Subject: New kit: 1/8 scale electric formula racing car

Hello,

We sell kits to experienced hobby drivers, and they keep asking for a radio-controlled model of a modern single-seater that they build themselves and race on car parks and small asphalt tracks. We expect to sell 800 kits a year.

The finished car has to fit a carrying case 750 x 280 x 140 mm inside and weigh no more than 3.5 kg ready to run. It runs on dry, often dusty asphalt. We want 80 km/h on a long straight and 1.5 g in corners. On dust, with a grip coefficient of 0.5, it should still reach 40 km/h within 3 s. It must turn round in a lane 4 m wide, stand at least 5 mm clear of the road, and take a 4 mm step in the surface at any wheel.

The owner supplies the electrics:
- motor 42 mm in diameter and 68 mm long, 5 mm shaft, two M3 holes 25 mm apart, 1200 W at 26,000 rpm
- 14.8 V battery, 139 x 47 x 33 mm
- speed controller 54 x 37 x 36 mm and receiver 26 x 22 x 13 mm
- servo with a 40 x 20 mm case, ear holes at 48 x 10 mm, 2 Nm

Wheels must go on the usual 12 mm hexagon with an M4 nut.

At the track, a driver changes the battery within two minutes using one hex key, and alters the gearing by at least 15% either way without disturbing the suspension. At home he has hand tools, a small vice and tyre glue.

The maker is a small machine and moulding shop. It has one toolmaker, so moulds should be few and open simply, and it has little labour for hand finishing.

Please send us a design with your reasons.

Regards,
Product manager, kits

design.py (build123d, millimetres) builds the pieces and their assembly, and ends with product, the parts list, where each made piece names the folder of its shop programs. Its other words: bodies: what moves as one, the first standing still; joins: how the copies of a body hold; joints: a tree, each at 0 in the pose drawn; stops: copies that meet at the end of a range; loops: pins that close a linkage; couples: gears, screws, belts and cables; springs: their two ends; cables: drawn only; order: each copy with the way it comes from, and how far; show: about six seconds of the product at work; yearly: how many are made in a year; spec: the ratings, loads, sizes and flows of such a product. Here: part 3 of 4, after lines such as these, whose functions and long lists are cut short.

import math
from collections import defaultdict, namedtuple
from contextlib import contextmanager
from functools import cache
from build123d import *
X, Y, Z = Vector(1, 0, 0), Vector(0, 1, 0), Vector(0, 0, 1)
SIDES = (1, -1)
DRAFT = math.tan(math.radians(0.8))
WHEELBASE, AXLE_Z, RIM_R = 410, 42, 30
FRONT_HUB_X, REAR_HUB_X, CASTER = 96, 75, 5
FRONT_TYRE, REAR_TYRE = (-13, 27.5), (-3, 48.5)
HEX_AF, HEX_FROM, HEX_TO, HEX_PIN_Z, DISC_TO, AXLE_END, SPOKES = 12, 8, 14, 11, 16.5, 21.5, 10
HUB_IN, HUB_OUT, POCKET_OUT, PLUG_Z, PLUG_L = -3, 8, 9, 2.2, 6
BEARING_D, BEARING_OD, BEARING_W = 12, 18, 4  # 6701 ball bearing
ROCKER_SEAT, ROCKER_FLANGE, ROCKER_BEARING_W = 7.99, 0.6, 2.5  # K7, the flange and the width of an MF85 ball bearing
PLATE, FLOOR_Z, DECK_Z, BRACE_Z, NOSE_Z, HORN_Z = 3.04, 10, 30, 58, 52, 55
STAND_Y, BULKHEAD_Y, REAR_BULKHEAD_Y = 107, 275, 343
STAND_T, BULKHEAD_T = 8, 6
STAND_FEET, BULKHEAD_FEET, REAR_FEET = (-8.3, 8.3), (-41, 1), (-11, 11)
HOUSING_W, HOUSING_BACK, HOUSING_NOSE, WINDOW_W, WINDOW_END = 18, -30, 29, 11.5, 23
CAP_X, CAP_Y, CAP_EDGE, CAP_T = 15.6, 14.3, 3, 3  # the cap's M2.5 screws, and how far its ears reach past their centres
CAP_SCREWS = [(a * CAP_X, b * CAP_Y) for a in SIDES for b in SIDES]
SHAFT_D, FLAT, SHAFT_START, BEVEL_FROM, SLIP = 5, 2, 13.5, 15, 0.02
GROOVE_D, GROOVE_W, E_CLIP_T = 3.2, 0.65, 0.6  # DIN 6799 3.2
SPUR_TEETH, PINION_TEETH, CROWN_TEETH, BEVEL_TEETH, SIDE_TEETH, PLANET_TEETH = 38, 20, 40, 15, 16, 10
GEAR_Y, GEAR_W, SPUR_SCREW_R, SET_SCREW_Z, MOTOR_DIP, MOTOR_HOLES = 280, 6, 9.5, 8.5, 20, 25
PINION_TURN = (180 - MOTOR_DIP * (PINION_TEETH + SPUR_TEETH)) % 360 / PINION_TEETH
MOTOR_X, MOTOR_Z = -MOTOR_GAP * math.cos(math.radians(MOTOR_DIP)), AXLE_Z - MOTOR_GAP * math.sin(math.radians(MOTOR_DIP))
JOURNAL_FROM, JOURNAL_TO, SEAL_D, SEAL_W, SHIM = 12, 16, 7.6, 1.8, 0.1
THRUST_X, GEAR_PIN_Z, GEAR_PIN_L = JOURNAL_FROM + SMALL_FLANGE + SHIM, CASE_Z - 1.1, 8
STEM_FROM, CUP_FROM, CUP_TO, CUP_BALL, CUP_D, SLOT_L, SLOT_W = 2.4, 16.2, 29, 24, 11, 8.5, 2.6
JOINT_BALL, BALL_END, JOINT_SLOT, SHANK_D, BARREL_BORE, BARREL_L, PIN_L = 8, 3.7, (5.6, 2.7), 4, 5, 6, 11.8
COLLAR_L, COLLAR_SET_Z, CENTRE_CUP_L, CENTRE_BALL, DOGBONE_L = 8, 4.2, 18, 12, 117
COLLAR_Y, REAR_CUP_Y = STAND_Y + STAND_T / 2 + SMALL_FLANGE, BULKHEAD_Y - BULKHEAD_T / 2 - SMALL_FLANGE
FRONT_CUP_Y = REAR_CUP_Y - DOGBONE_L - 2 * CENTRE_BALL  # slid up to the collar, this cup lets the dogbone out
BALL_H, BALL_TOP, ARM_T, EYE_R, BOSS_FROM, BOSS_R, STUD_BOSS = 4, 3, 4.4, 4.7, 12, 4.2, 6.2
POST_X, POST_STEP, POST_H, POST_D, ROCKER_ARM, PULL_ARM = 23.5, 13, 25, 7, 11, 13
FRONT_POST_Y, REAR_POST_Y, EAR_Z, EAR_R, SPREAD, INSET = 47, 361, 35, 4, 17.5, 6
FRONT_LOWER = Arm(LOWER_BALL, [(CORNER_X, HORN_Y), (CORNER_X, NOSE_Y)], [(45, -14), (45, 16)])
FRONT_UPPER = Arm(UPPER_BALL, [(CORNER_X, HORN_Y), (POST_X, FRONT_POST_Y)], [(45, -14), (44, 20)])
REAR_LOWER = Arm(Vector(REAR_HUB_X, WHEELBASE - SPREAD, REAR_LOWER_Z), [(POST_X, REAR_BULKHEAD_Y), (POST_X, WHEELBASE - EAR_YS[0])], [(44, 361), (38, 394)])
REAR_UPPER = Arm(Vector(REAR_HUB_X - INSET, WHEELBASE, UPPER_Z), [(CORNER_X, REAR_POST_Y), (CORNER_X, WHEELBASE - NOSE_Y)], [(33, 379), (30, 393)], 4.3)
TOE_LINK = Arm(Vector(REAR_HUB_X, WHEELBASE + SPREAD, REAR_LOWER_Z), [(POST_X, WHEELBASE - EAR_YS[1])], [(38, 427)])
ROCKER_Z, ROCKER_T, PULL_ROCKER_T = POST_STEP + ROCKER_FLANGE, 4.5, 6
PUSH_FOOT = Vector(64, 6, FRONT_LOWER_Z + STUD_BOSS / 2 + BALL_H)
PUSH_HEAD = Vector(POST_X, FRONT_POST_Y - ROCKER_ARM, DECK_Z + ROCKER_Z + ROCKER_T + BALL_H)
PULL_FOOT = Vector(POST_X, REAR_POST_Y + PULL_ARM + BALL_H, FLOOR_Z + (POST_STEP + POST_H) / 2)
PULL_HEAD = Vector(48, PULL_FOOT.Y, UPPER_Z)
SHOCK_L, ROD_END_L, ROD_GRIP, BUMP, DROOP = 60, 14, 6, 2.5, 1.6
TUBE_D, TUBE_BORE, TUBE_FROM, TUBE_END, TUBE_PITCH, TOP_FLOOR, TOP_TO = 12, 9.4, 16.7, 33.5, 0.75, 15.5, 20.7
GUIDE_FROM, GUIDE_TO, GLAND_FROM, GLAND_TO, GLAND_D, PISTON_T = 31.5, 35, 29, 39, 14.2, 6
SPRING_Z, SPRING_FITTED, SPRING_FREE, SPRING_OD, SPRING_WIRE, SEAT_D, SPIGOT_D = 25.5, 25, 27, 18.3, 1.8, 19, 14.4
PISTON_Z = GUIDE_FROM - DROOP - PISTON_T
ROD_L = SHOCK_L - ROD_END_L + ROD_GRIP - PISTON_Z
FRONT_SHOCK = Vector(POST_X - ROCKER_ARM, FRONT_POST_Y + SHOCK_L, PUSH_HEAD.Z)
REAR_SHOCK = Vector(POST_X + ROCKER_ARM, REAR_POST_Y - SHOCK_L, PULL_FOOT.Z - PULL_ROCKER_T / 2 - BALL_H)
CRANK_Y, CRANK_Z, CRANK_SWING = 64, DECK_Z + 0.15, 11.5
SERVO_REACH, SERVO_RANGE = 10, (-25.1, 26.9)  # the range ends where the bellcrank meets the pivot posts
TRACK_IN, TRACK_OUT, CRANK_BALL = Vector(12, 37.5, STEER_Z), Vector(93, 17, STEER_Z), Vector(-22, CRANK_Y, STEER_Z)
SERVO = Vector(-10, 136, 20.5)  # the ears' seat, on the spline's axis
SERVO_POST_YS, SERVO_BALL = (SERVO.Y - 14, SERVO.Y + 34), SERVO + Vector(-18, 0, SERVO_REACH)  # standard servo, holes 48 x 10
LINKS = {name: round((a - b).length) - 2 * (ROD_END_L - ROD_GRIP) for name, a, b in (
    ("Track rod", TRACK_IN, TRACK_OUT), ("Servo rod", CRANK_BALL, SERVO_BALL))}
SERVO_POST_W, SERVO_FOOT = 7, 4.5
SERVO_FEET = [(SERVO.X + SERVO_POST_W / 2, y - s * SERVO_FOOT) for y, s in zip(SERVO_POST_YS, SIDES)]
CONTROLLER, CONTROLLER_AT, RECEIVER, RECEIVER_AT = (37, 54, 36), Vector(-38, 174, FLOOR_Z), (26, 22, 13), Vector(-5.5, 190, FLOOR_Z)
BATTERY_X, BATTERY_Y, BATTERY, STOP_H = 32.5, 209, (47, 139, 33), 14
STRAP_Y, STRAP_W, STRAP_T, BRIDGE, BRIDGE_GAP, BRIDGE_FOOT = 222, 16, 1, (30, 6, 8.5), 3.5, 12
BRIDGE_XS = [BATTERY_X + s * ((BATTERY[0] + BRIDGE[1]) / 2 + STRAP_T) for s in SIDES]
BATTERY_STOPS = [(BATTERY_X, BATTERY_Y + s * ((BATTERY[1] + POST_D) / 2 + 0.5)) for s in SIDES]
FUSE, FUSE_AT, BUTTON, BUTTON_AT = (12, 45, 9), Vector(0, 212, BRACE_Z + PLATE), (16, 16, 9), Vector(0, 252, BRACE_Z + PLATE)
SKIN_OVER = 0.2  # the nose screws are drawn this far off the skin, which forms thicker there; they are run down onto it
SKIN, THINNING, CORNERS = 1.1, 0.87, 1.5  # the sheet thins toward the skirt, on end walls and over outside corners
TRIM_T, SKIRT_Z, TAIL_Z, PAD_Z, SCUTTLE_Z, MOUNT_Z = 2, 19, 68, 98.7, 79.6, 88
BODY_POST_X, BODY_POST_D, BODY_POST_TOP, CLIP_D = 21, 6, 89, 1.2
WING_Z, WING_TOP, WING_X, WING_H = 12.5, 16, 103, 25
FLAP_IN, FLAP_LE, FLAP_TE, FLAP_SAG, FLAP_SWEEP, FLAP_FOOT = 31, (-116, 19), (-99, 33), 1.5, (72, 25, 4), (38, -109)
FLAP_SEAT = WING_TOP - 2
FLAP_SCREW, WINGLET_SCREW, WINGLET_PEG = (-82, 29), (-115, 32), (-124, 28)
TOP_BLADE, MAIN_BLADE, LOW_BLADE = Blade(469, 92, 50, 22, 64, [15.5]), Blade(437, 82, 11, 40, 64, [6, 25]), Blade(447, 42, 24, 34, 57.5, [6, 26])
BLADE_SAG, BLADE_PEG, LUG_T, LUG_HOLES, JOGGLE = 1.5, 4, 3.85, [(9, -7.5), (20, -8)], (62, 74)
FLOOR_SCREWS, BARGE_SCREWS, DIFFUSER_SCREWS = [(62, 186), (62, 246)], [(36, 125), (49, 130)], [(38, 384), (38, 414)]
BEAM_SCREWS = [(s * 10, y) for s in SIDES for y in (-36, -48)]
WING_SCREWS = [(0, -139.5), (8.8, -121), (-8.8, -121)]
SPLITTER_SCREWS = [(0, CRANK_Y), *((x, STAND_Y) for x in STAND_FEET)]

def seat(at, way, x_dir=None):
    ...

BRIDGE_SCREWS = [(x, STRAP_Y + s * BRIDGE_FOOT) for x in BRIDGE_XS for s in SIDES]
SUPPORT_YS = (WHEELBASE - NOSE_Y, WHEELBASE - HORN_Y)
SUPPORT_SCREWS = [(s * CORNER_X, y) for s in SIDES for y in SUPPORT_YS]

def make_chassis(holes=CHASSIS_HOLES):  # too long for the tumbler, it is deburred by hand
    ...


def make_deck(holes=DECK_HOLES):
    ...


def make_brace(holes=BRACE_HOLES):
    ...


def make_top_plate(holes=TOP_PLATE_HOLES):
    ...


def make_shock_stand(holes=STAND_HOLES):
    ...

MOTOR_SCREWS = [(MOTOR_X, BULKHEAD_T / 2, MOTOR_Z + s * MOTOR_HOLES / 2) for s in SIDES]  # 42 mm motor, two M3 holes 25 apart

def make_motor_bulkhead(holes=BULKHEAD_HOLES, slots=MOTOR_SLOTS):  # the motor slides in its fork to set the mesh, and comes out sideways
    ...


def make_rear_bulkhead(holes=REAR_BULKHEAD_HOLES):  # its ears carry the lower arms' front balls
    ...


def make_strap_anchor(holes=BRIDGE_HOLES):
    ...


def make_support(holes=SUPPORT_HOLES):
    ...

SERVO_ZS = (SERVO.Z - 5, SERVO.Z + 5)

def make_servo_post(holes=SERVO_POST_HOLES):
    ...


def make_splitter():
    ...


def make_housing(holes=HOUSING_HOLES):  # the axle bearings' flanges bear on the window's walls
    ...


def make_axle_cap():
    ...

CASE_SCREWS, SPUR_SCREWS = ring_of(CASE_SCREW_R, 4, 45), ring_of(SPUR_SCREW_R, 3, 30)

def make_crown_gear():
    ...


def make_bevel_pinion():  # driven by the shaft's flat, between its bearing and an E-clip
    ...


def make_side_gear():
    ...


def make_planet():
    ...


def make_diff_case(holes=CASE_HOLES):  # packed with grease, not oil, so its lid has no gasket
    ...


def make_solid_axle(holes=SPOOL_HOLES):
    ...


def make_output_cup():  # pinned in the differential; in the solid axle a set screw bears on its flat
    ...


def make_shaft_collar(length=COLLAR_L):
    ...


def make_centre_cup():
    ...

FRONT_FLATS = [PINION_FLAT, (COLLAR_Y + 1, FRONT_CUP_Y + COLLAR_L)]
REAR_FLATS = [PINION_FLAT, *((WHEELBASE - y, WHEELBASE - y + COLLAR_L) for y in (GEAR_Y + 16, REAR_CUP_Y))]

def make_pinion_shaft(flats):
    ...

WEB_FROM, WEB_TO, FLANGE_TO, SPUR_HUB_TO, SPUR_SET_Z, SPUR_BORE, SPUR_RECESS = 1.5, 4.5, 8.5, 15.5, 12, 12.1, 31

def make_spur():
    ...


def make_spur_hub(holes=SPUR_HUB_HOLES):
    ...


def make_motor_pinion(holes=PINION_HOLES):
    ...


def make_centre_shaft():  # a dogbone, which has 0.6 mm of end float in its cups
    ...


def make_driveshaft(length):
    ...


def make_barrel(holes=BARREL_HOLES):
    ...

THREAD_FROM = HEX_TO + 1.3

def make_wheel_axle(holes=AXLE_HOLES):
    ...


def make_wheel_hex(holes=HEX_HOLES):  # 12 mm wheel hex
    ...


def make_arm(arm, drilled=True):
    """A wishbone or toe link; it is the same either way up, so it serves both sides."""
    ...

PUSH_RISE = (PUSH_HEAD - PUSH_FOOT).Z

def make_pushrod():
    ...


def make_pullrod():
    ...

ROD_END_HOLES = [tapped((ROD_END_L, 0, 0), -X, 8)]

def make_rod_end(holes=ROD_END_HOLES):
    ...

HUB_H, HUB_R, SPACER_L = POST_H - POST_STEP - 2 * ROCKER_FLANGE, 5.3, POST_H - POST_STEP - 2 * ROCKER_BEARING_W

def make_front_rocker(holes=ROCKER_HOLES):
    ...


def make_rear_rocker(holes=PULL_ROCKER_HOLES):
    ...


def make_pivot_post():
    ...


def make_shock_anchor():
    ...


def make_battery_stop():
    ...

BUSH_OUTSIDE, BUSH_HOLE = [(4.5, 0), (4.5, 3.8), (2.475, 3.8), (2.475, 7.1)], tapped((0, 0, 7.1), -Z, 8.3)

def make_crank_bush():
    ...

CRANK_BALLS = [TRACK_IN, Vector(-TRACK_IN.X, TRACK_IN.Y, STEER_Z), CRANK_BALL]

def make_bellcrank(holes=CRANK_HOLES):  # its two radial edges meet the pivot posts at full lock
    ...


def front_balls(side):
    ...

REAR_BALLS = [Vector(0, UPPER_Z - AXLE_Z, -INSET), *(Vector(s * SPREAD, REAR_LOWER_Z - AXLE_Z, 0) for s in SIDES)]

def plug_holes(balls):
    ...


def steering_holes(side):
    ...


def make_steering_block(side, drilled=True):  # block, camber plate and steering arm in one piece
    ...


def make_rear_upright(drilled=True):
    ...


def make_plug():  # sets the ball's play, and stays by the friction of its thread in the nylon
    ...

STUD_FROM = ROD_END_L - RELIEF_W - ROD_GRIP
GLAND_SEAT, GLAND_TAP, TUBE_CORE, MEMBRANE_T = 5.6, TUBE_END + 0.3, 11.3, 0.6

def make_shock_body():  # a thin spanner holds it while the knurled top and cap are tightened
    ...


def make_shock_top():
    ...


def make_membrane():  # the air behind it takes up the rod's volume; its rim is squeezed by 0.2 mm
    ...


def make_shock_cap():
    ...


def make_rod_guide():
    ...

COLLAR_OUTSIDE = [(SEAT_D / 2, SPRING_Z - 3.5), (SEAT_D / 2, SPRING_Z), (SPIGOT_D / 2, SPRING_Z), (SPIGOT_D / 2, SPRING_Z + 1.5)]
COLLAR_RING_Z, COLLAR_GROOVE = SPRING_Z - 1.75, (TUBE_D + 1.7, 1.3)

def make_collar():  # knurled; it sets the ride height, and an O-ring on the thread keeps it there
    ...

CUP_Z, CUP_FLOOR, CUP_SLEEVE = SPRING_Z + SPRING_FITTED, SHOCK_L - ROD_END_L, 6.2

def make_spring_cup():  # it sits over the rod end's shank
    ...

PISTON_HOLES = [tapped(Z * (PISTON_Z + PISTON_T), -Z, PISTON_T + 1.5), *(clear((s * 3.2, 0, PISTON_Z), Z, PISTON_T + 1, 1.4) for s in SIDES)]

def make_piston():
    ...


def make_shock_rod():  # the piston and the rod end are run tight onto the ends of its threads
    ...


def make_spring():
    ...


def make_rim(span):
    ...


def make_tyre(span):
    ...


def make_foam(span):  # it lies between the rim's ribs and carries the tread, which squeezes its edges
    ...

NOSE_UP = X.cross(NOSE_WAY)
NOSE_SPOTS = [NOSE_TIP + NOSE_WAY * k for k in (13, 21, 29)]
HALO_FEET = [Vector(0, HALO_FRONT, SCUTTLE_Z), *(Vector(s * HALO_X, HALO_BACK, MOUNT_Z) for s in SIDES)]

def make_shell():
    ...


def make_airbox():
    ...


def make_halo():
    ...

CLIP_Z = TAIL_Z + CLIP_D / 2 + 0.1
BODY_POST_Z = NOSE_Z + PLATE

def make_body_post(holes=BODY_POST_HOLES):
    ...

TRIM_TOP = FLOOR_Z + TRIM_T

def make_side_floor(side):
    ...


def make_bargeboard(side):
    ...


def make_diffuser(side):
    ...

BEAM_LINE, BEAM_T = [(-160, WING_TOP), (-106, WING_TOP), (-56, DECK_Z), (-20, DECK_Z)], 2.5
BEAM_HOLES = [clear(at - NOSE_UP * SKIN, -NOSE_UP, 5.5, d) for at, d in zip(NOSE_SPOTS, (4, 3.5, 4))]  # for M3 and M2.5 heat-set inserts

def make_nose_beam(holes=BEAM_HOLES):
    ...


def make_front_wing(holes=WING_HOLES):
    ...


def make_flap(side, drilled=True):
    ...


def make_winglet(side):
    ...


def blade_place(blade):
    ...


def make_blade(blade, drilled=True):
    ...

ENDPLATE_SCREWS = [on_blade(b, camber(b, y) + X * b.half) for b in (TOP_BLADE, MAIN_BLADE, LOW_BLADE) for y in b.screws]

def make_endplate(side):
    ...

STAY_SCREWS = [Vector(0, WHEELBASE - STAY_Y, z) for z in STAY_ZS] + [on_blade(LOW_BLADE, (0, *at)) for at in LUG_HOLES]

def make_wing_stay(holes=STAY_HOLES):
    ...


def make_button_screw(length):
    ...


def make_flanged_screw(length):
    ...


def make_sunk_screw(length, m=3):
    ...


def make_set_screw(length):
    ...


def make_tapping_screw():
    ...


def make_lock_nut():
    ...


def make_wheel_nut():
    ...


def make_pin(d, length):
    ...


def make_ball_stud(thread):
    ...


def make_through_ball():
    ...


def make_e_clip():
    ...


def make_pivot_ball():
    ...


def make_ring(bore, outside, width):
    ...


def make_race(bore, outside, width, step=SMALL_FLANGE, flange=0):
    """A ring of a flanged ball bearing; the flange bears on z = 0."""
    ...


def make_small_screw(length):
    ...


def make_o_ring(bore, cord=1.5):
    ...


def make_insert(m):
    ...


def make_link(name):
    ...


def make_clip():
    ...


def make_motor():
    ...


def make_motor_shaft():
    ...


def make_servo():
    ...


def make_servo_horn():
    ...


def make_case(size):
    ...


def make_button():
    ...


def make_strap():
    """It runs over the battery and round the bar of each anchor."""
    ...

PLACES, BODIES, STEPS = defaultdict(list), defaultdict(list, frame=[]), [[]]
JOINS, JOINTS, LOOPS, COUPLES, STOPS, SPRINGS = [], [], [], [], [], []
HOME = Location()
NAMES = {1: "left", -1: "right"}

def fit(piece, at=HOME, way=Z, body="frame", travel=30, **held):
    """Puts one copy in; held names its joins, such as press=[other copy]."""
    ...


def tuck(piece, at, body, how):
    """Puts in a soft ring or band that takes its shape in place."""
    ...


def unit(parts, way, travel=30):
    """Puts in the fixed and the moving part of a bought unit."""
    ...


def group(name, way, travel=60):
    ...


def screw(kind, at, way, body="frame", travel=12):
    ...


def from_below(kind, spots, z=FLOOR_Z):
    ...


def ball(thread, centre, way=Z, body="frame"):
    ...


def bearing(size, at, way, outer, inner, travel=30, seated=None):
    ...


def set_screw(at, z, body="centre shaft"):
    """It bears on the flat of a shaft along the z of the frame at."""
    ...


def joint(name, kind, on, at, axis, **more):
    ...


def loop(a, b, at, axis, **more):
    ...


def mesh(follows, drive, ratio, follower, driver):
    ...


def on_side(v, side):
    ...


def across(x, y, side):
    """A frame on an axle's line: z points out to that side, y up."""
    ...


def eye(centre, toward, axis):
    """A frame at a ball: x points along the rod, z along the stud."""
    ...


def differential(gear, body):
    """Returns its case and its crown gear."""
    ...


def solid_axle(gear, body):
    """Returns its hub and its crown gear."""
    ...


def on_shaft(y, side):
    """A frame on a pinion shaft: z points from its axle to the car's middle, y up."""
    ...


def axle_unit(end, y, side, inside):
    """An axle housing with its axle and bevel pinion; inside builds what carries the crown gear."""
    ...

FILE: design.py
def close_axle(y, side, shaft):
    fit("E-clip", on_shaft(y, side) * Pos(0, 0, BEVEL_FROM - E_CLIP_T), Z, "centre shaft", snap=[shaft])
    fit("Axle cap", Pos(0, y, AXLE_Z) * Rot(0, 0, 90 - 90 * side))
    for a, b in CAP_SCREWS:
        screw("Button screw M2.5x8", (a, y + b, AXLE_Z + CAP_T), Z)


def chain(names, a, b):
    """The ball joints at both ends of a link; names: the body at a, the link, the body at b."""
    joint(names[1], "ball", names[0], a, (b - a).normalized())
    loop(names[1], names[2], b, Z, type="ball")


def link(piece, names, a, b, balls, way):
    """A threaded rod from the ball at a to the ball at b. With only the first ball in place, it ends in a bought angle joint on the servo horn."""
    name, along = names[1], (b - a).normalized()
    joint(name, "ball", names[0], a, along)
    with group(name, way):
        fit(piece, seat((a + b) / 2 + along * LINKS[piece] / 2, along), body=name)
        fit("Rod end", eye(a, b, Z), -along, name, 10, snap=balls[:1])
        if balls[1:]:
            fit("Rod end", eye(b, a, Z), along, name, 10, snap=balls[1:])
            joint(names[2], "ball", name, b, Z)
        else:
            unit([("Angle joint socket", eye(b, a, X), name), ("Angle joint stud", seat(b + X * BALL_H, -X), names[2])], along, 10)
            loop(name, names[2], b, X, type="ball")

def shock(corner, a, b):
    """A shock absorber from the fixed ball a to the rocker's ball b. Returns the rod end at b."""
    tube, plunger, along = f"{corner} shock", f"{corner} piston", (b - a).normalized()
    at, anchor = seat(a, along, X), ball(5 if a.Z > AXLE_Z else 3, a)
    with group(tube, Z):
        fit("Shock body", at, body=tube)
        with group(plunger, along):
            fit("Shock rod", at, body=plunger)
            piston = fit("Piston", at, -along, plunger, 10)
        guide = fit("Rod guide", at, along, tube)
        fit("O-ring 3", at * Pos(0, 0, GUIDE_TO + SEAL_W / 2), along, tube)
        cap = fit("Shock cap", at, along, tube)
        with group(f"{corner} collar", -along, 20):
            fit("Spring collar", at, body=tube)
            fit("O-ring 12", at * Pos(0, 0, COLLAR_RING_Z), -along, tube, 10)
        fit("Membrane", at, -along, tube)  # silicone oil goes in first, and is no piece
        fit("Shock top", at, -along, tube)
        fit("Rod end", eye(a, b, Z), -along, tube, 10, snap=[anchor])
        spring = fit("Spring", at * Pos(0, 0, SPRING_Z), along, tube, 40)
        cup = fit("Spring cup", at, along, plunger)
        end = fit("Rod end", eye(b, a, Z), along, plunger, 10)
    joint(tube, "ball", "frame", a, along)
    joint(plunger, "slide", tube, a + along * GUIDE_TO, along, range=[-BUMP, DROOP], lifted=True)
    loop(plunger, f"{corner} rocker", b, Z, type="ball")
    STOPS.extend([{"joint": plunger, "at": -BUMP, "between": [cup, cap]}, {"joint": plunger, "at": DROOP, "between": [piston, guide]}])
    SPRINGS.append({"copy": spring, "from": [tube, list(a + along * SPRING_Z)], "to": [plunger, list(a + along * CUP_Z)]})
    return end


def captive(piece, at, name, way, centres, up, lengths, body="frame", **held):
    """Puts in a link whose balls are snapped in first and then screwed down; the screws' flanges trap its eyes."""
    with group(name, way, 20):
        copy = fit(piece, at, body=name, **held)
        for c in centres:
            fit("Through ball", seat(c - up * BALL_H, up), -up, body, 10, snap=[copy])
    for c, length in zip(centres, lengths):
        screw(f"Flanged screw M3x{length}", c + up * BALL_TOP, up, body, length + 2)


def pivots_of(arm, side):
    return [on_side(Z * arm.outer.Z + p, side) for p in arm.pivots]


def wishbone(piece, name, arm, side, way, screws=None, studs=None):
    """The arms that carry the car's weight are held by screws of those lengths; the others snap onto studs."""
    pivots = pivots_of(arm, side)
    at = HOME if side > 0 else Pos(Z * arm.outer.Z * 2) * Rot(0, 180, 0)
    if screws:
        captive(piece, at, name, way, pivots, way, screws)
    else:
        fit(piece, at, way, name, 20, snap=studs or [ball(5, c) for c in pivots])
    if len(pivots) == 2:
        joint(name, "hinge", "frame", (pivots[0] + pivots[1]) / 2, (pivots[0] - pivots[1]).normalized() * side)
    else:
        joint(name, "ball", "frame", pivots[0], X)


def hub(end, side, cup):
    """A wheel carrier with its axle, and the driveshaft that runs to an output cup. Returns its steering ball."""
    corner, front = f"{end} {NAMES[side]}", end == "front"
    x, y = (FRONT_HUB_X, 0) if front else (REAR_HUB_X, WHEELBASE)
    at, out, length = across(side * x, y, side), X * side, x - CUP_BALL
    body, wheel, barrel, shaft = (f"{corner} {n}" for n in ("hub", "wheel", "barrel", "driveshaft"))
    with group(body, out, 110):
        block_ = fit(f"Steering block {NAMES[side]}" if front else "Rear upright", at, body=body)
        steering = [ball(6, on_side(TRACK_OUT, side), Z, body)] if front else []
        with group(shaft, -out):
            driveshaft = fit(f"{end.title()} driveshaft", at, body=shaft)
            fit("Joint pin", at * seat((0, -PIN_L / 2, -length), Y), Z, shaft, 14, press=[driveshaft])
            fit("Joint barrel", at * Rot(0, 90, 0), Y, barrel, 12)
            axle = fit("Wheel axle", at, out, wheel)
            fit("Joint pin", at * seat((0, -PIN_L / 2, 0), Y), Z, wheel, 14)  # shut in by the inner bearing
            rings = [bearing("12x18", at * Pos(0, 0, HUB_IN), out, body, wheel, seated=block_)]  # each is pressed on with the axle's flange on the anvil
        rings.append(bearing("12x18", at * Pos(0, 0, HUB_OUT - BEARING_W), out, body, wheel, seated=block_))
        hexagon_ = fit("Wheel hex", at, out, wheel)
        fit("Hex pin", at * seat((0, -5, HEX_PIN_Z), Y), Z, wheel, 14, press=[hexagon_])
    JOINS.extend([inner, axle, "press"] for _, inner in rings)
    centre = at.position
    joint(wheel, "hinge", body, centre + out * 2, X)
    joint(barrel, "hinge", wheel, centre, Z)
    joint(shaft, "hinge", barrel, centre, Y)
    for k in SIDES:
        loop(cup, shaft, (side * CUP_BALL, y, AXLE_Z + k * 2), Z, type="slot", along=list(X))
    return steering


def pivot_ball(corner, name, arm, side):
    """The ball that screws into an arm's end, and the plug that shuts it in the wheel carrier."""
    centre, out, body = on_side(arm.outer, side), X * side, f"{corner} hub"
    fit("Pivot ball", seat(centre, out), out, name)
    fit("Plug", seat(centre + out * PLUG_Z, out), out, body, 12)
    if arm is REAR_LOWER:
        joint(body, "ball", name, centre, Z)
    else:
        loop(name, body, centre, out, type="ball")


def rocker_on(post, piece, at, name):
    """A rocker with its two flanged bearings, for the post that stands at post."""
    copy = fit(piece, at, body=name)
    fit("Bearing spacer", Pos(post + Z * (POST_STEP + ROCKER_BEARING_W)))
    for z, way in ((ROCKER_Z, Z), (ROCKER_Z + HUB_H, -Z)):
        bearing("5x8", seat(post + Z * z, way), -way, name, "frame", 10, copy)
    joint(name, "hinge", "frame", post + Z * (ROCKER_Z + HUB_H / 2), Z)

def front_corner(side, crank_ball):
    corner, mirrored = f"front {NAMES[side]}", lambda v: on_side(v, side)
    lower, upper, rocker, pushrod = (f"{corner} {n}" for n in ("lower arm", "upper arm", "rocker", "pushrod"))
    track, post = f"{corner} track rod", mirrored((POST_X, FRONT_POST_Y, DECK_Z))
    steering = hub("front", side, "front axle")
    pivot_ball(corner, lower, FRONT_LOWER, side)
    link("Track rod", ("bellcrank", track, f"{corner} hub"), mirrored(TRACK_IN), mirrored(TRACK_OUT), [crank_ball, *steering], [Z * 5, Y * 12, Z * 40])
    STOPS.append({"joint": "servo", "at": SERVO_RANGE[side > 0], "between": ["Bellcrank-1", fit("Pivot post", Pos(post))]})
    from_below("Countersunk screw M3x8", [(post.X, post.Y)], DECK_Z)
    with group(rocker, Z):
        rocker_on(post, "Front rocker", Pos(post + Z * ROCKER_Z) * Rot(0, 0, 225 - 45 * side), rocker)
    fixed, moving = mirrored(FRONT_SHOCK), mirrored(FRONT_SHOCK - Y * SHOCK_L)
    JOINS.append([ball(5, moving, Z, rocker), shock(corner, fixed, moving), "snap"])
    foot, head = mirrored(PUSH_FOOT), mirrored(PUSH_HEAD)
    captive("Pushrod", eye(foot, head - Z * PUSH_RISE, Z), pushrod, [Z * 5.4, Y * 2, Z * 40], [head], Z, [12], rocker, snap=[ball(6, foot, Z, lower)])
    chain((lower, pushrod, rocker), foot, head)
    wishbone("Front upper arm", upper, FRONT_UPPER, side, Z)
    pivot_ball(corner, upper, FRONT_UPPER, side)


def rear_rocker(side):
    """The post, shock and rocker of a rear corner. Returns the balls for the pullrod and the lower arm."""
    corner, mirrored = f"rear {NAMES[side]}", lambda v: on_side(v, side)
    rocker, post = f"{corner} rocker", mirrored((POST_X, REAR_POST_Y, FLOOR_Z))
    fixed, moving = mirrored(REAR_SHOCK), mirrored(REAR_SHOCK + Y * SHOCK_L)
    fit("Pivot post", Pos(post))
    from_below("Countersunk screw M3x8", [(post.X, post.Y)])
    fit("Shock anchor", Pos(fixed.X, fixed.Y, FLOOR_Z))
    from_below("Countersunk screw M3x6", [(fixed.X, fixed.Y)])
    end = shock(corner, fixed, moving)
    STEPS[-1][-1]["turn"] = {"at": list(fixed), "axis": list(-Z * side), "angle": 4}  # snapped on askew, then swung in under the bulkhead's ear
    with group(rocker, Z):
        rocker_on(post, "Rear rocker", Pos(post.X, post.Y, PULL_FOOT.Z) * Rot(0, 90 - 90 * side, 0), rocker)
        JOINS.append([end, ball(5, moving, -Z, rocker), "snap"])
        pulled = ball(5, mirrored(PULL_FOOT), Y, rocker)
    screw("Flanged screw M3x6", post + Z * POST_H, Z)
    return [pulled, *(ball(5, c) for c in pivots_of(REAR_LOWER, side))]


def rear_corner(side, pulled, *studs):
    corner, foot, head = f"rear {NAMES[side]}", on_side(PULL_FOOT, side), on_side(PULL_HEAD, side)
    lower, upper, toe, pullrod = (f"{corner} {n}" for n in ("lower arm", "upper arm", "toe link", "pullrod"))
    wishbone("Rear upper arm", upper, REAR_UPPER, side, Z, (10, 16))
    fit("Pullrod", eye(foot, head, Y), Vector(side * 2, 0, 1).normalized(), pullrod, 70, snap=[pulled, ball(6, head, -Y, upper)])
    STEPS[-1][-1]["turn"] = {"at": list((foot + head) / 2), "axis": list(Y.cross(head - foot).normalized()), "angle": 17}
    chain((upper, pullrod, f"{corner} rocker"), head, foot)
    wishbone("Rear lower arm", lower, REAR_LOWER, side, [Z * 5.5, X * side * 70], studs=studs)
    wishbone("Toe link", toe, TOE_LINK, side, Z)
    hub("rear", side, f"{NAMES[side]} output")
    for name, arm in ((lower, REAR_LOWER), (upper, REAR_UPPER), (toe, TOE_LINK)):
        pivot_ball(corner, name, arm, side)


def build_frame():
    """Plates, front axle and bellcrank. Returns the chassis and the bellcrank's balls."""
    chassis = fit("Chassis")
    fit("Splitter")
    fit("Front deck")
    stand = fit("Shock stand", Pos(0, STAND_Y))
    fit("Bellcrank", body="bellcrank")
    fit("Bellcrank bush", seat((0, CRANK_Y, DECK_Z + BUSH_OUTSIDE[-1][1]), -Z))
    from_below("Countersunk screw M3x30", SPLITTER_SCREWS)
    joint("bellcrank", "hinge", "frame", (0, CRANK_Y, CRANK_Z + PLATE / 2), Z)
    crank_balls = [ball(3, at, Z, "bellcrank") for at in CRANK_BALLS]
    axle_unit("front", 0, 1, solid_axle)
    for s in SIDES:
        wishbone("Front lower arm", f"front {NAMES[s]} lower arm", FRONT_LOWER, s, -Z, (16, 16))
    bearing("5x10", on_shaft(STAND_Y + STAND_T / 2, -1), Y, "frame", "centre shaft", 10, stand)
    close_axle(0, 1, fit("Front pinion shaft", on_shaft(0, 1), Y, "centre shaft", 130))
    return chassis, crank_balls


def build_drive():
    """Dogbone, spur gear, rear axle and motor."""
    body = "centre shaft"
    for piece, y in (("Shaft collar", COLLAR_Y), ("Centre cup", FRONT_CUP_Y)):
        fit(piece, on_shaft(y, 1), Y, body)
        set_screw(on_shaft(y, 1), COLLAR_SET_Z)
    at = on_shaft(REAR_CUP_Y - CENTRE_BALL, 1)
    with group("dogbone", Y):
        dogbone = fit("Centre shaft", at, body=body)
        for z in (0, -DOGBONE_L):
            fit("Joint pin", at * seat((0, -PIN_L / 2, z), Y), Z, body, 14, press=[dogbone])
    fit("Centre cup", on_shaft(REAR_CUP_Y, -1), Y, body)
    with group("motor bulkhead", Y):
        bulkhead = fit("Motor bulkhead", Pos(0, BULKHEAD_Y))
        bearing("5x10", on_shaft(BULKHEAD_Y - BULKHEAD_T / 2, 1), -Y, "frame", body, 10, bulkhead)
    from_below("Countersunk screw M3x8", [(x, BULKHEAD_Y) for x in BULKHEAD_FEET])
    shaft = fit("Rear pinion shaft", on_shaft(WHEELBASE, -1), Y, body)
    set_screw(on_shaft(REAR_CUP_Y, -1), COLLAR_SET_Z)
    joint(body, "hinge", "frame", (0, STAND_Y + 2, AXLE_Z), Y)
    at = on_shaft(GEAR_Y, 1)
    with group("spur", Y, 120):
        fit("Spur hub", at, body=body)
        spur = fit("Spur gear", at, -Y, body)
        for spot in SPUR_SCREWS:
            fit("Button screw M3x6", at * seat(spot + Z * WEB_FROM, -Z), -Y, body, 12)
    set_screw(at, SPUR_SET_Z)
    fit("Rear bulkhead", Pos(0, REAR_BULKHEAD_Y), Y, travel=100)
    from_below("Countersunk screw M3x8", [(x, REAR_BULKHEAD_Y) for x in REAR_FEET])
    with group("rear housing", [Y * 16, Z * 60]):
        axle_unit("rear", WHEELBASE, -1, differential)
    for y in SUPPORT_YS:
        fit("Housing support", Pos(0, y), X, travel=70)
    from_below("Countersunk screw M3x30", SUPPORT_SCREWS)
    close_axle(WHEELBASE, -1, shaft)
    return spur


def build_motor(spur):
    """It goes into the fork from the side, when all round it is in place."""
    front, gear = (Pos(MOTOR_X, 0, MOTOR_Z - AXLE_Z) * on_shaft(y, 1) for y in (BULKHEAD_Y - BULKHEAD_T / 2, GEAR_Y))
    turn = Rot(0, 0, PINION_TURN)
    unit([("Motor", front, "frame"), ("Motor shaft", front * turn, "motor")], [-Y * 2.3, -X * 11.6, Z * 60])
    for spot in MOTOR_SCREWS:
        fit("Button screw M3x10", seat(Y * BULKHEAD_Y + spot, Y), [Y * 10.5, -X * 12, Z * 50])
    pinion = fit("Motor pinion", gear * turn, [Y * 10.1, Z * 50], "motor")
    set_screw(gear * turn, SET_SCREW_Z, "motor")
    joint("motor", "hinge", "frame", (MOTOR_X, BULKHEAD_Y - 10, MOTOR_Z), Y)
    mesh("centre shaft", "motor", -PINION_TEETH / SPUR_TEETH, spur, pinion)


def build_servo(crank_ball):
    with group("servo", [Z * 5, -X * 40, Z * 60]):
        unit([("Servo", Pos(SERVO), "frame"), ("Servo horn", Pos(SERVO), "servo")], Z)
        for y, turn in zip(SERVO_POST_YS, SIDES):
            fit("Servo post", Pos(SERVO.X + SERVO_POST_W / 2, y) * Rot(0, 0, 90 - 90 * turn), X)
            for z in SERVO_ZS:
                screw("Button screw M3x10", (SERVO.X - 3, y, z), -X)
        link("Servo rod", ("bellcrank", "servo rod", "servo"), CRANK_BALL, SERVO_BALL, [crank_ball], [-X * 6, Z * 20])
    from_below("Countersunk screw M3x8", SERVO_FEET)
    joint("servo", "hinge", "frame", SERVO - X * 5, X, range=list(SERVO_RANGE))


def build_wings():
    for s in SIDES:
        for piece, spots in (("Side floor", FLOOR_SCREWS), ("Bargeboard", BARGE_SCREWS), ("Diffuser", DIFFUSER_SCREWS)):
            fit(f"{piece} {NAMES[s]}", way=X * s, travel=70)
            for x, y in spots:
                screw("Button screw M3x5", (s * x, y, TRIM_TOP), Z, travel=8)
    with group("front wing", Z):
        fit("Front wing")
        for s in SIDES:
            fit(f"Flap {NAMES[s]}")
            fit(f"Winglet {NAMES[s]}", way=[-X * s * 3, Z * 30])
            screw("Tapping screw", (s * FLAP_FOOT[0], FLAP_FOOT[1], FLAP_SEAT), -Z)
            for y, z in (FLAP_SCREW, WINGLET_SCREW):
                screw("Tapping screw", (s * (WING_X + 2.4 - DRAFT * (z - 2.1 - WING_Z)), y, z), X * s)
        with group("nose", Z):
            beam = fit("Nose beam")
            for hole in BEAM_HOLES:  # melted in, not pressed cold
                fit(f"Insert M{hole.d - 1:g}", seat(hole.at, NOSE_UP), NOSE_UP, travel=10, press=[beam])
        for x, y in WING_SCREWS:
            fit("Lock nut", Pos(x, y, WING_TOP + BEAM_T) * Rot(0, 0, 90 * bool(x)))
            screw("Countersunk screw M3x12", (x, y, WING_Z), -Z)
    for x, y in BEAM_SCREWS:
        screw("Button screw M3x6", (x, y, DECK_Z + BEAM_T), Z)
    with group("rear wing", Y):
        for piece, blade in (("Lower blade", LOW_BLADE), ("Main blade", MAIN_BLADE), ("Top blade", TOP_BLADE)):
            fit(piece, blade_place(blade))
        for s in SIDES:
            fit("Wing stay", Location(Plane.YZ.offset(s * (HOUSING_W + PLATE / 2) - PLATE / 2)), X * s, travel=10)
            for at in STAY_SCREWS[2:]:
                screw("Button screw M3x12", at + X * s * (HOUSING_W + PLATE), X * s)
                screw("Lock nut", at + X * s * (HOUSING_W - LUG_T), -X * s, travel=7)
        for s in SIDES:
            fit(f"Endplate {NAMES[s]}", way=X * s)
            for at in ENDPLATE_SCREWS:
                screw("Button screw M3x8", on_side(at + X * TRIM_T, s), X * s)
    for s in SIDES:
        for at in STAY_SCREWS[:2]:
            screw("Button screw M3x8", at + X * s * (HOUSING_W + PLATE), X * s, travel=9)


def build_body(posts):
    screw("Nose peg", NOSE_SPOTS[1] - NOSE_UP * SKIN, NOSE_UP)
    with group("body", Z, 120):
        shell = fit("Body shell")
        fit("Airbox", glue=[shell])
        fit("Cockpit guard")
        for at in HALO_FEET:
            screw("Tapping screw", at - Z * SKIN, -Z)
    for at in NOSE_SPOTS[::2]:
        screw("Button screw M3x5", at + NOSE_UP * SKIN_OVER, NOSE_UP)
    for s, post in zip(SIDES, posts):
        fit("Body clip", Pos(s * BODY_POST_X, REAR_BULKHEAD_Y, CLIP_Z) * Rot(0, 90 + 90 * s, 0), -Y, travel=14, snap=[post])
    for end, x, y in (("front", FRONT_HUB_X, 0), ("rear", REAR_HUB_X, WHEELBASE)):
        for s in SIDES:
            at, wheel = across(s * x, y, s), f"{end} {NAMES[s]} wheel"
            with group(wheel, X * s):
                rim = fit(f"{end.title()} rim", at, body=wheel)
                with group(f"{wheel} tyre", -X * s, 60):
                    fit(f"{end.title()} tyre", at, body=wheel, glue=[rim])
                    fit(f"{end.title()} foam", at, X * s, wheel, 60)
            fit("Wheel nut", at * Pos(0, 0, DISC_TO), X * s, wheel, 45)


def build_car():
    chassis, crank_balls = build_frame()
    build_servo(crank_balls[2])
    spur = build_drive()
    build_wings()
    for s, crank_ball in zip(SIDES, crank_balls):
        front_corner(s, crank_ball)
    rear_balls, posts = [rear_rocker(s) for s in SIDES], []
    with group("top plate", Z):
        fit("Top plate")
        for s in SIDES:
            posts.append(fit("Body post", Pos(s * BODY_POST_X, REAR_BULKHEAD_Y)))
            screw("Button screw M3x10", (s * BODY_POST_X, REAR_BULKHEAD_Y, NOSE_Z), -Z)
    for s, balls in zip(SIDES, rear_balls):
        screw("Button screw M3x8", (s * REAR_FEET[1], REAR_BULKHEAD_Y, BODY_POST_Z), Z)
        rear_corner(s, *balls)
    for x, y in BATTERY_STOPS:
        fit("Battery stop", Pos(x, y, FLOOR_Z))
    for x in BRIDGE_XS:
        fit("Strap anchor", Pos(x, STRAP_Y, FLOOR_Z) * Rot(0, 0, 90), [Z * 5, X * 15, Z * 40] if x < BATTERY_X else Z)
    from_below("Countersunk screw M3x8", BATTERY_STOPS + BRIDGE_SCREWS)
    # The electric units are stuck down with double-sided tape, not glue
    fit("Receiver", Pos(RECEIVER_AT), [Z * 3, -X * 20, Z * 60], glue=[chassis])
    fit("Speed controller", Pos(CONTROLLER_AT), travel=60, glue=[chassis])
    battery = fit("Battery", Pos(BATTERY_X, BATTERY_Y, FLOOR_Z), travel=60)
    JOINS.append([tuck("Battery strap", Pos(0, STRAP_Y, FLOOR_Z), "frame", "tied"), battery, "tie"])  # drawn tight and shut by hook and loop, not knotted
    build_motor(spur)
    brace = fit("Top brace")
    for y in (STAND_Y, BULKHEAD_Y):
        screw("Button screw M3x8", (0, y, BRACE_Z + PLATE), Z)
    for piece, at in (("Fuse", FUSE_AT), ("Power button", BUTTON_AT)):  # the car is switched on before its body is clipped on
        fit(piece, Pos(at), glue=[brace])
    build_body(posts)


build_car()


def copies(piece, shape):
    return [at * shape for at in PLACES[piece]]


if __name__ == "__main__":
    assembly = Compound(children=[
        *copies("Chassis", make_chassis()),  # Chassis
        *copies("Front deck", make_deck()),  # Front deck
        *copies("Top brace", make_brace()),  # Top brace
        *copies("Top plate", make_top_plate()),  # Top plate
        *copies("Wing stay", make_wing_stay()),  # Wing stay
        *copies("Bellcrank", make_bellcrank()),  # Bellcrank
        *copies("Shock stand", make_shock_stand()),  # Shock stand
        *copies("Motor bulkhead", make_motor_bulkhead()),  # Motor bulkhead
        *copies("Rear bulkhead", make_rear_bulkhead()),  # Rear bulkhead

        *copies("Housing support", make_support()),  # Housing support
        *copies("Servo post", make_servo_post()),  # Servo post
        *copies("Axle housing", make_housing()),  # Axle housing
        *copies("Front rocker", make_front_rocker()),  # Front rocker
        *copies("Rear rocker", make_rear_rocker()),  # Rear rocker
        *copies("Wheel hex", make_wheel_hex()),  # Wheel hex
        *copies("Differential case", make_diff_case()),  # Differential case
        *copies("Solid axle", make_solid_axle()),  # Solid axle
        *copies("Spur hub", make_spur_hub()),  # Spur hub
        *copies("Shock anchor", make_shock_anchor()),  # Shock anchor
        *copies("Battery stop", make_battery_stop()),  # Battery stop
        *copies("Strap anchor", make_strap_anchor()),  # Strap anchor
        *copies("Shock body", make_shock_body()),  # Shock body
        *copies("Shock top", make_shock_top()),  # Shock top
        *copies("Membrane", make_membrane()),  # Membrane
        *copies("Shock cap", make_shock_cap()),  # Shock cap
        *copies("Spring collar", make_collar()),  # Spring collar
        *copies("Motor pinion", make_motor_pinion()),  # Motor pinion
        *copies("Bevel pinion", make_bevel_pinion()),  # Bevel pinion
        *copies("Centre shaft", make_centre_shaft()),  # Centre shaft
        *copies("Front pinion shaft", make_pinion_shaft(FRONT_FLATS)),  # Front pinion shaft
        *copies("Rear pinion shaft", make_pinion_shaft(REAR_FLATS)),  # Rear pinion shaft
        *copies("Centre cup", make_centre_cup()),  # Centre cup
        *copies("Shaft collar", make_shaft_collar()),  # Shaft collar
        *copies("Output cup", make_output_cup()),  # Output cup
        *copies("Front driveshaft", make_driveshaft(FRONT_HUB_X - CUP_BALL)),  # Front driveshaft
        *copies("Rear driveshaft", make_driveshaft(REAR_HUB_X - CUP_BALL)),  # Rear driveshaft
        *copies("Joint barrel", make_barrel()),  # Joint barrel
        *copies("Wheel axle", make_wheel_axle()),  # Wheel axle
        *copies("Pivot post", make_pivot_post()),  # Pivot post
        *copies("Bellcrank bush", make_crank_bush()),  # Bellcrank bush
        *copies("Shock rod", make_shock_rod()),  # Shock rod
        *copies("Spring", make_spring()),  # Spring
        *copies("Rod guide", make_rod_guide()),  # Rod guide
        *copies("Piston", make_piston()),  # Piston
        *copies("Spring cup", make_spring_cup()),  # Spring cup
        *copies("Plug", make_plug()),  # Plug
        *copies("Body post", make_body_post()),  # Body post
        *copies("Spur gear", make_spur()),  # Spur gear
        *copies("Crown gear", make_crown_gear()),  # Crown gear
        *copies("Side gear", make_side_gear()),  # Side gear
        *copies("Planet gear", make_planet()),  # Planet gear
        *copies("Axle cap", make_axle_cap()),  # Axle cap
        *copies("Splitter", make_splitter()),  # Splitter
        *copies("Front lower arm", make_arm(FRONT_LOWER)),  # Front lower arm
        *copies("Front upper arm", make_arm(FRONT_UPPER)),  # Front upper arm
        *copies("Rear lower arm", make_arm(REAR_LOWER)),  # Rear lower arm
        *copies("Rear upper arm", make_arm(REAR_UPPER)),  # Rear upper arm
        *copies("Toe link", make_arm(TOE_LINK)),  # Toe link
        *copies("Pushrod", make_pushrod()),  # Pushrod
        *copies("Pullrod", make_pullrod()),  # Pullrod
        *copies("Rod end", make_rod_end()),  # Rod end
        *copies("Rear upright", make_rear_upright()),  # Rear upright
        *copies("Front rim", make_rim(FRONT_TYRE)),  # Front rim
        *copies("Rear rim", make_rim(REAR_TYRE)),  # Rear rim
        *copies("Front tyre", make_tyre(FRONT_TYRE)),  # Front tyre
        *copies("Rear tyre", make_tyre(REAR_TYRE)),  # Rear tyre
        *copies("Front foam", make_foam(FRONT_TYRE)),  # Front foam
        *copies("Rear foam", make_foam(REAR_TYRE)),  # Rear foam
        *copies("Nose beam", make_nose_beam()),  # Nose beam
        *copies("Front wing", make_front_wing()),  # Front wing
        *copies("Top blade", make_blade(TOP_BLADE)),  # Top blade
        *copies("Main blade", make_blade(MAIN_BLADE)),  # Main blade
        *copies("Lower blade", make_blade(LOW_BLADE)),  # Lower blade
        *copies("Cockpit guard", make_halo()),  # Cockpit guard
        *copies("Body shell", make_shell()),  # Body shell
        *copies("Airbox", make_airbox()),  # Airbox
        *copies("Steering block left", make_steering_block(1)),  # Steering block left
        *copies("Steering block right", make_steering_block(-1)),  # Steering block right
        *copies("Side floor left", make_side_floor(1)),  # Side floor left
        *copies("Side floor right", make_side_floor(-1)),  # Side floor right
        *copies("Bargeboard left", make_bargeboard(1)),  # Bargeboard left
        *copies("Bargeboard right", make_bargeboard(-1)),  # Bargeboard right
        *copies("Diffuser left", make_diffuser(1)),  # Diffuser left
        *copies("Diffuser right", make_diffuser(-1)),  # Diffuser right
        *copies("Flap left", make_flap(1)),  # Flap left
        *copies("Flap right", make_flap(-1)),  # Flap right
        *copies("Winglet left", make_winglet(1)),  # Winglet left
        *copies("Winglet right", make_winglet(-1)),  # Winglet right
        *copies("Endplate left", make_endplate(1)),  # Endplate left
        *copies("Endplate right", make_endplate(-1)),  # Endplate right
        *copies("Button screw M2.5x8", make_small_screw(8)),  # Button screw M2.5x8
        *copies("Button screw M3x5", make_button_screw(5)),  # Button screw M3x5
        *copies("Button screw M3x6", make_button_screw(6)),  # Button screw M3x6
        *copies("Button screw M3x8", make_button_screw(8)),  # Button screw M3x8
        *copies("Button screw M3x10", make_button_screw(10)),  # Button screw M3x10
        *copies("Button screw M3x12", make_button_screw(12)),  # Button screw M3x12
        *copies("Flanged screw M3x6", make_flanged_screw(6)),  # Flanged screw M3x6
        *copies("Flanged screw M3x10", make_flanged_screw(10)),  # Flanged screw M3x10
        *copies("Flanged screw M3x12", make_flanged_screw(12)),  # Flanged screw M3x12
        *copies("Flanged screw M3x16", make_flanged_screw(16)),  # Flanged screw M3x16
        *copies("Countersunk screw M3x6", make_sunk_screw(6)),  # Countersunk screw M3x6
        *copies("Countersunk screw M3x8", make_sunk_screw(8)),  # Countersunk screw M3x8
        *copies("Countersunk screw M3x12", make_sunk_screw(12)),  # Countersunk screw M3x12
        *copies("Countersunk screw M3x30", make_sunk_screw(30)),  # Countersunk screw M3x30
        *copies("Countersunk screw M2.5x8", make_sunk_screw(8, 2.5)),  # Countersunk screw M2.5x8
        *copies("Set screw M4x4", make_set_screw(4)),  # Set screw M4x4
        *copies("Set screw M4x10", make_set_screw(10)),  # Set screw M4x10
        *copies("Tapping screw", make_tapping_screw()),  # Tapping screw
        *copies("Lock nut", make_lock_nut()),  # Lock nut
        *copies("Wheel nut", make_wheel_nut()),  # Wheel nut
        *copies("Joint pin", make_pin(2.5, PIN_L)),  # Joint pin
        *copies("Hex pin", make_pin(2, 10)),  # Hex pin
        *copies("Cross pin", make_pin(3, 24)),  # Cross pin
        *copies("Gear pin", make_pin(2, GEAR_PIN_L)),  # Gear pin
        *copies("E-clip", make_e_clip()),  # E-clip
        *copies("Mesh shim", make_ring(BEARING_D + 0.1, 14, SHIM)),  # Mesh shim
        *copies("Nose peg", make_small_screw(4)),  # Nose peg
        *copies("Ball stud 3", make_ball_stud(3)),  # Ball stud 3
        *copies("Ball stud 5", make_ball_stud(5)),  # Ball stud 5
        *copies("Ball stud 6", make_ball_stud(6)),  # Ball stud 6
        *copies("Through ball", make_through_ball()),  # Through ball
        *copies("Angle joint socket", make_rod_end()),  # Angle joint socket
        *copies("Angle joint stud", make_ball_stud(5)),  # Angle joint stud
        *copies("Pivot ball", make_pivot_ball()),  # Pivot ball
        *copies("Track rod", make_link("Track rod")),  # Track rod
        *copies("Servo rod", make_link("Servo rod")),  # Servo rod
        *copies("Insert M3", make_insert(3)),  # Insert M3
        *copies("Insert M2.5", make_insert(2.5)),  # Insert M2.5
        *copies("O-ring 3", make_o_ring(3)),  # O-ring 3
        *copies("O-ring 5", make_o_ring(5)),  # O-ring 5
        *copies("O-ring 12", make_o_ring(TUBE_D, 1)),  # O-ring 12
        *copies("Bearing 12x18 outer", make_ring(15.8, BEARING_OD, BEARING_W)),  # Bearing 12x18 outer
        *copies("Bearing 12x18 inner", make_ring(BEARING_D, 14.2, BEARING_W)),  # Bearing 12x18 inner
        *copies("Bearing 12x18 flanged outer", make_race(15.8, BEARING_OD, BEARING_W, flange=19.5)),  # Bearing 12x18 flanged outer
        *copies("Bearing 12x18 flanged inner", make_race(BEARING_D, 14.2, BEARING_W)),  # Bearing 12x18 flanged inner
        *copies("Bearing 5x10 outer", make_race(8, 10, 4, flange=11.6)),  # Bearing 5x10 outer
        *copies("Bearing 5x10 inner", make_race(SHAFT_D, 6.6, 4)),  # Bearing 5x10 inner
        *copies("Bearing 5x8 outer", make_race(7.2, 8, ROCKER_BEARING_W, ROCKER_FLANGE, 9.2)),  # Bearing 5x8 outer
        *copies("Bearing 5x8 inner", make_race(5, 6, ROCKER_BEARING_W, ROCKER_FLANGE)),  # Bearing 5x8 inner
        *copies("Bearing spacer", make_ring(5.05, 6, SPACER_L)),  # Bearing spacer
        *copies("Body clip", make_clip()),  # Body clip
        *copies("Motor", make_motor()),  # Motor
        *copies("Motor shaft", make_motor_shaft()),  # Motor shaft
        *copies("Servo", make_servo()),  # Servo
        *copies("Servo horn", make_servo_horn()),  # Servo horn
        *copies("Battery", make_case(BATTERY)),  # Battery
        *copies("Battery strap", make_strap()),  # Battery strap
        *copies("Speed controller", make_case(CONTROLLER)),  # Speed controller
        *copies("Receiver", make_case(RECEIVER)),  # Receiver
        *copies("Fuse", make_case(FUSE)),  # Fuse
        *copies("Power button", make_button()),  # Power button
    ])

ALLOY, STEEL, FILLED, NYLON, ACETAL, RUBBER = "aluminium 7075-T6", "alloy steel 42CrMo4", "PA6-GF30", "PA6", "acetal (POM)", "rubber NR"
BLACK, PALE, DARK, WHITE, GREY, TYRE = "black anodised aluminium", "aluminium", "blackened steel", "#f4f4f2 plastic", "#55585e plastic", "#48484c rubber"
MADE = [
    (ALLOY, BLACK, ["Chassis", "Front deck", "Top brace", "Bellcrank", "Shock stand", "Motor bulkhead", "Rear bulkhead", "Servo post", "Shock anchor",
        "Battery stop", "Strap anchor"]),
    (ALLOY, PALE, ["Top plate", "Wing stay", "Housing support", "Axle housing", "Front rocker", "Rear rocker", "Wheel hex", "Differential case",
        "Solid axle", "Spur hub", "Shock body", "Shock top", "Shock cap", "Spring collar"]),
    (STEEL, DARK, ["Motor pinion", "Bevel pinion", "Centre shaft", "Output cup", "Front driveshaft", "Rear driveshaft", "Joint barrel", "Wheel axle",
        "Pivot post", "Bellcrank bush", "Crown gear", "Side gear", "Planet gear", "Front pinion shaft", "Rear pinion shaft", "Centre cup", "Shaft collar"]),
    ("stainless steel 304", "stainless steel", ["Shock rod"]),
    ("spring steel", DARK, ["Spring"]),
    (ACETAL, WHITE, ["Rod guide", "Piston"]),
    (ACETAL, GREY, ["Spring cup", "Plug", "Spur gear"]),
    (FILLED, WHITE, ["Body post", "Axle cap", "Splitter", "Rear upright", "Nose beam", "Steering block left", "Steering block right",
        "Side floor left", "Side floor right", "Bargeboard left", "Bargeboard right", "Diffuser left", "Diffuser right",
        "Front lower arm", "Front upper arm", "Rear lower arm", "Rear upper arm", "Toe link", "Pushrod", "Pullrod"]),
    (NYLON, WHITE, ["Rod end", "Front wing", "Top blade", "Main blade", "Lower blade", "Cockpit guard", "Flap left", "Flap right", "Winglet left", "Winglet right",
        "Endplate left", "Endplate right"]),
    (NYLON, GREY, ["Front rim", "Rear rim"]),
    (RUBBER, TYRE, ["Front tyre", "Rear tyre"]),
    ("foam", "grey foam", ["Front foam", "Rear foam"]),
    ("silicone", "black rubber", ["Membrane"]),
    ("PC", "white paint", ["Body shell", "Airbox"]),
]
MATERIALS = {name: material for material, _, names in MADE for name in names}


def thread(male, d, pitch, a, b):
    return {"male": male, "d": d, "pitch": pitch, "from": list(a), "to": list(b)}


def female(holes):
    return [thread(False, h.tap, h.pitch, h.at, h.at + h.along * h.tap_depth) for h in holes if h.tap]


def steel(name, *threads):
    return {"bought": name, "material": "steel", "finish": "steel", "threads": list(threads)}


def stainless(name):
    """A2-70, for the screws that stand in the wheels' spray."""
    return {"bought": name, "material": "stainless steel 304", "finish": "stainless steel"}


def electric(name, grams, finish="black plastic", **more):
    return {"bought": name, "grams": grams, "finish": finish, **more}


PIECES = {name: {"folder": name.lower().replace(" ", "_"), "material": material, "finish": finish} for material, finish, names in MADE for name in names}
for name, threads in {
    "Plug": [thread(True, 10, 1, Z * 0, Z * PLUG_L)], "Rear upright": female(plug_holes(REAR_BALLS)),
    "Steering block left": female(plug_holes(front_balls(1)) + steering_holes(1)), "Steering block right": female(plug_holes(front_balls(-1)) + steering_holes(-1)),
    "Shock body": [thread(True, TUBE_D, TUBE_PITCH, Z * TUBE_FROM, Z * TUBE_END)],
    "Shock top": [thread(True, 3, 0.5, Z * STUD_FROM, Z * ROD_END_L), thread(False, TUBE_D, TUBE_PITCH, Z * TOP_TO, Z * TUBE_FROM)],
    "Shock cap": [thread(False, TUBE_D, TUBE_PITCH, Z * GLAND_FROM, Z * GLAND_TAP)], "Rod end": female(ROD_END_HOLES), "Piston": female(PISTON_HOLES),
    "Spring collar": [thread(False, TUBE_D, TUBE_PITCH, Z * COLLAR_OUTSIDE[0][1], Z * COLLAR_OUTSIDE[-1][1])],
    "Shock rod": [thread(True, 3, 0.5, Z * PISTON_Z, Z * (PISTON_Z + PISTON_T)), thread(True, 3, 0.5, Z * (PISTON_Z + ROD_L), Z * (PISTON_Z + ROD_L - ROD_GRIP))],
    "Wheel axle": [thread(True, 4, 0.7, Z * AXLE_END, Z * THREAD_FROM)],
}.items():
    PIECES[name]["threads"] = threads

MOTOR, SERVO_UNIT = "brushless motor 4268, Kv 2000, 14.8 V 1200 W at 26000 rpm", "low-profile servo 6 V 2 Nm with 25-tooth horn"
ANGLE_JOINT = "angle ball joint M3 for servo horns, 6 mm ball"
PIECES |= {
    **{f"Button screw {size}": stainless(f"ISO7380 {size}") for size in ("M2.5x8", "M3x5", "M3x6", "M3x8", "M3x10", "M3x12")},
    **{f"Flanged screw M3x{n}": {**steel(f"flanged button socket screw M3x{n}", thread(True, 3, 0.5, Z * 0, -Z * n)), "finish": DARK} for n in (6, 10, 12, 16)},
    **{f"Countersunk screw M3x{n}": {"bought": f"ISO10642 M3x{n}"} for n in (6, 8, 12, 30)},
    "Countersunk screw M2.5x8": steel("countersunk socket screw M2.5x8", thread(True, 2.5, 0.45, -Z * 1.55, -Z * 8)),
    **{f"Set screw M4x{n}": {"bought": f"ISO4026 M4x{n}"} for n in (4, 10)},
    "Tapping screw": {"bought": "TAPPING 2.2x6.5"}, "Lock nut": {"bought": "ISO10511 M3"},
    **{name: {"bought": f"ROD M3x{length}"} for name, length in LINKS.items()},
    **{f"Insert M{m}": {"bought": f"INSERT M{m}x4"} for m in (2.5, 3)},
    "Joint pin": {**steel(f"hardened needle roller 2.5x{PIN_L}"), "material": "bearing steel 100Cr6"}, "Hex pin": {"bought": "ISO2338 2x10"}, "Cross pin": {"bought": "ISO2338 3x24"},
    "Gear pin": {"bought": f"ISO2338 2x{GEAR_PIN_L}"}, "E-clip": {"bought": f"DIN6799 {GROOVE_D}"}, "Mesh shim": steel("shim washer 12x14x0.1"),
    "Bearing spacer": steel(f"spacer sleeve 5x6x{SPACER_L:g}"),
    "O-ring 3": {"bought": "ORING 3x1.5"}, "O-ring 5": {"bought": "ORING 5x1.5"}, "O-ring 12": {"bought": "ORING 12x1"},
    "Wheel nut": {**steel("serrated flanged wheel nut M4, 7 mm across flats", thread(False, 4, 0.7, Z * 0, Z * 4.6)), "finish": DARK},
    "Nose peg": stainless("ISO7380 M2.5x4"),
    **{f"Ball stud {n}": steel(f"ball stud 6 mm, M3x{n}", thread(True, 3, 0.5, Z * 0, -Z * n)) for n in (3, 5, 6)},
    "Through ball": steel("suspension ball 6 mm with collar, bored through 3.1 mm"),
    "Angle joint stud": steel(ANGLE_JOINT, thread(True, 3, 0.5, Z * 0, -Z * 5)),
    "Angle joint socket": {"bought": ANGLE_JOINT, "material": NYLON, "finish": "black plastic", "threads": female(ROD_END_HOLES)},
    "Pivot ball": steel("pivot ball 8 mm, M5x14", thread(True, 5, 0.8, -Z * 8, -Z * 22)),
    **{f"Bearing {size} {ring}": steel(name) for ring in ("outer", "inner") for size, name in (
        ("12x18", "sealed ball bearing 6701-2RS, 12x18x4"), ("12x18 flanged", "sealed flanged ball bearing F6701-2RS, 12x18x4"),
        ("5x10", "sealed flanged ball bearing MF105-2RS, 5x10x4"), ("5x8", "sealed flanged ball bearing MF85-2RS, 5x8x2.5"))},
    "Body clip": {**steel("R-clip 1.2 mm for a 6 mm post"), "material": "spring steel", "flexible": True},
    "Motor": electric(MOTOR, 260, threads=[thread(False, 3, 0.5, Y * s * MOTOR_HOLES / 2, Y * s * MOTOR_HOLES / 2 - Z * 6) for s in SIDES]),
    "Motor shaft": electric(MOTOR, 35, "steel"),
    "Servo": electric(SERVO_UNIT, 42),
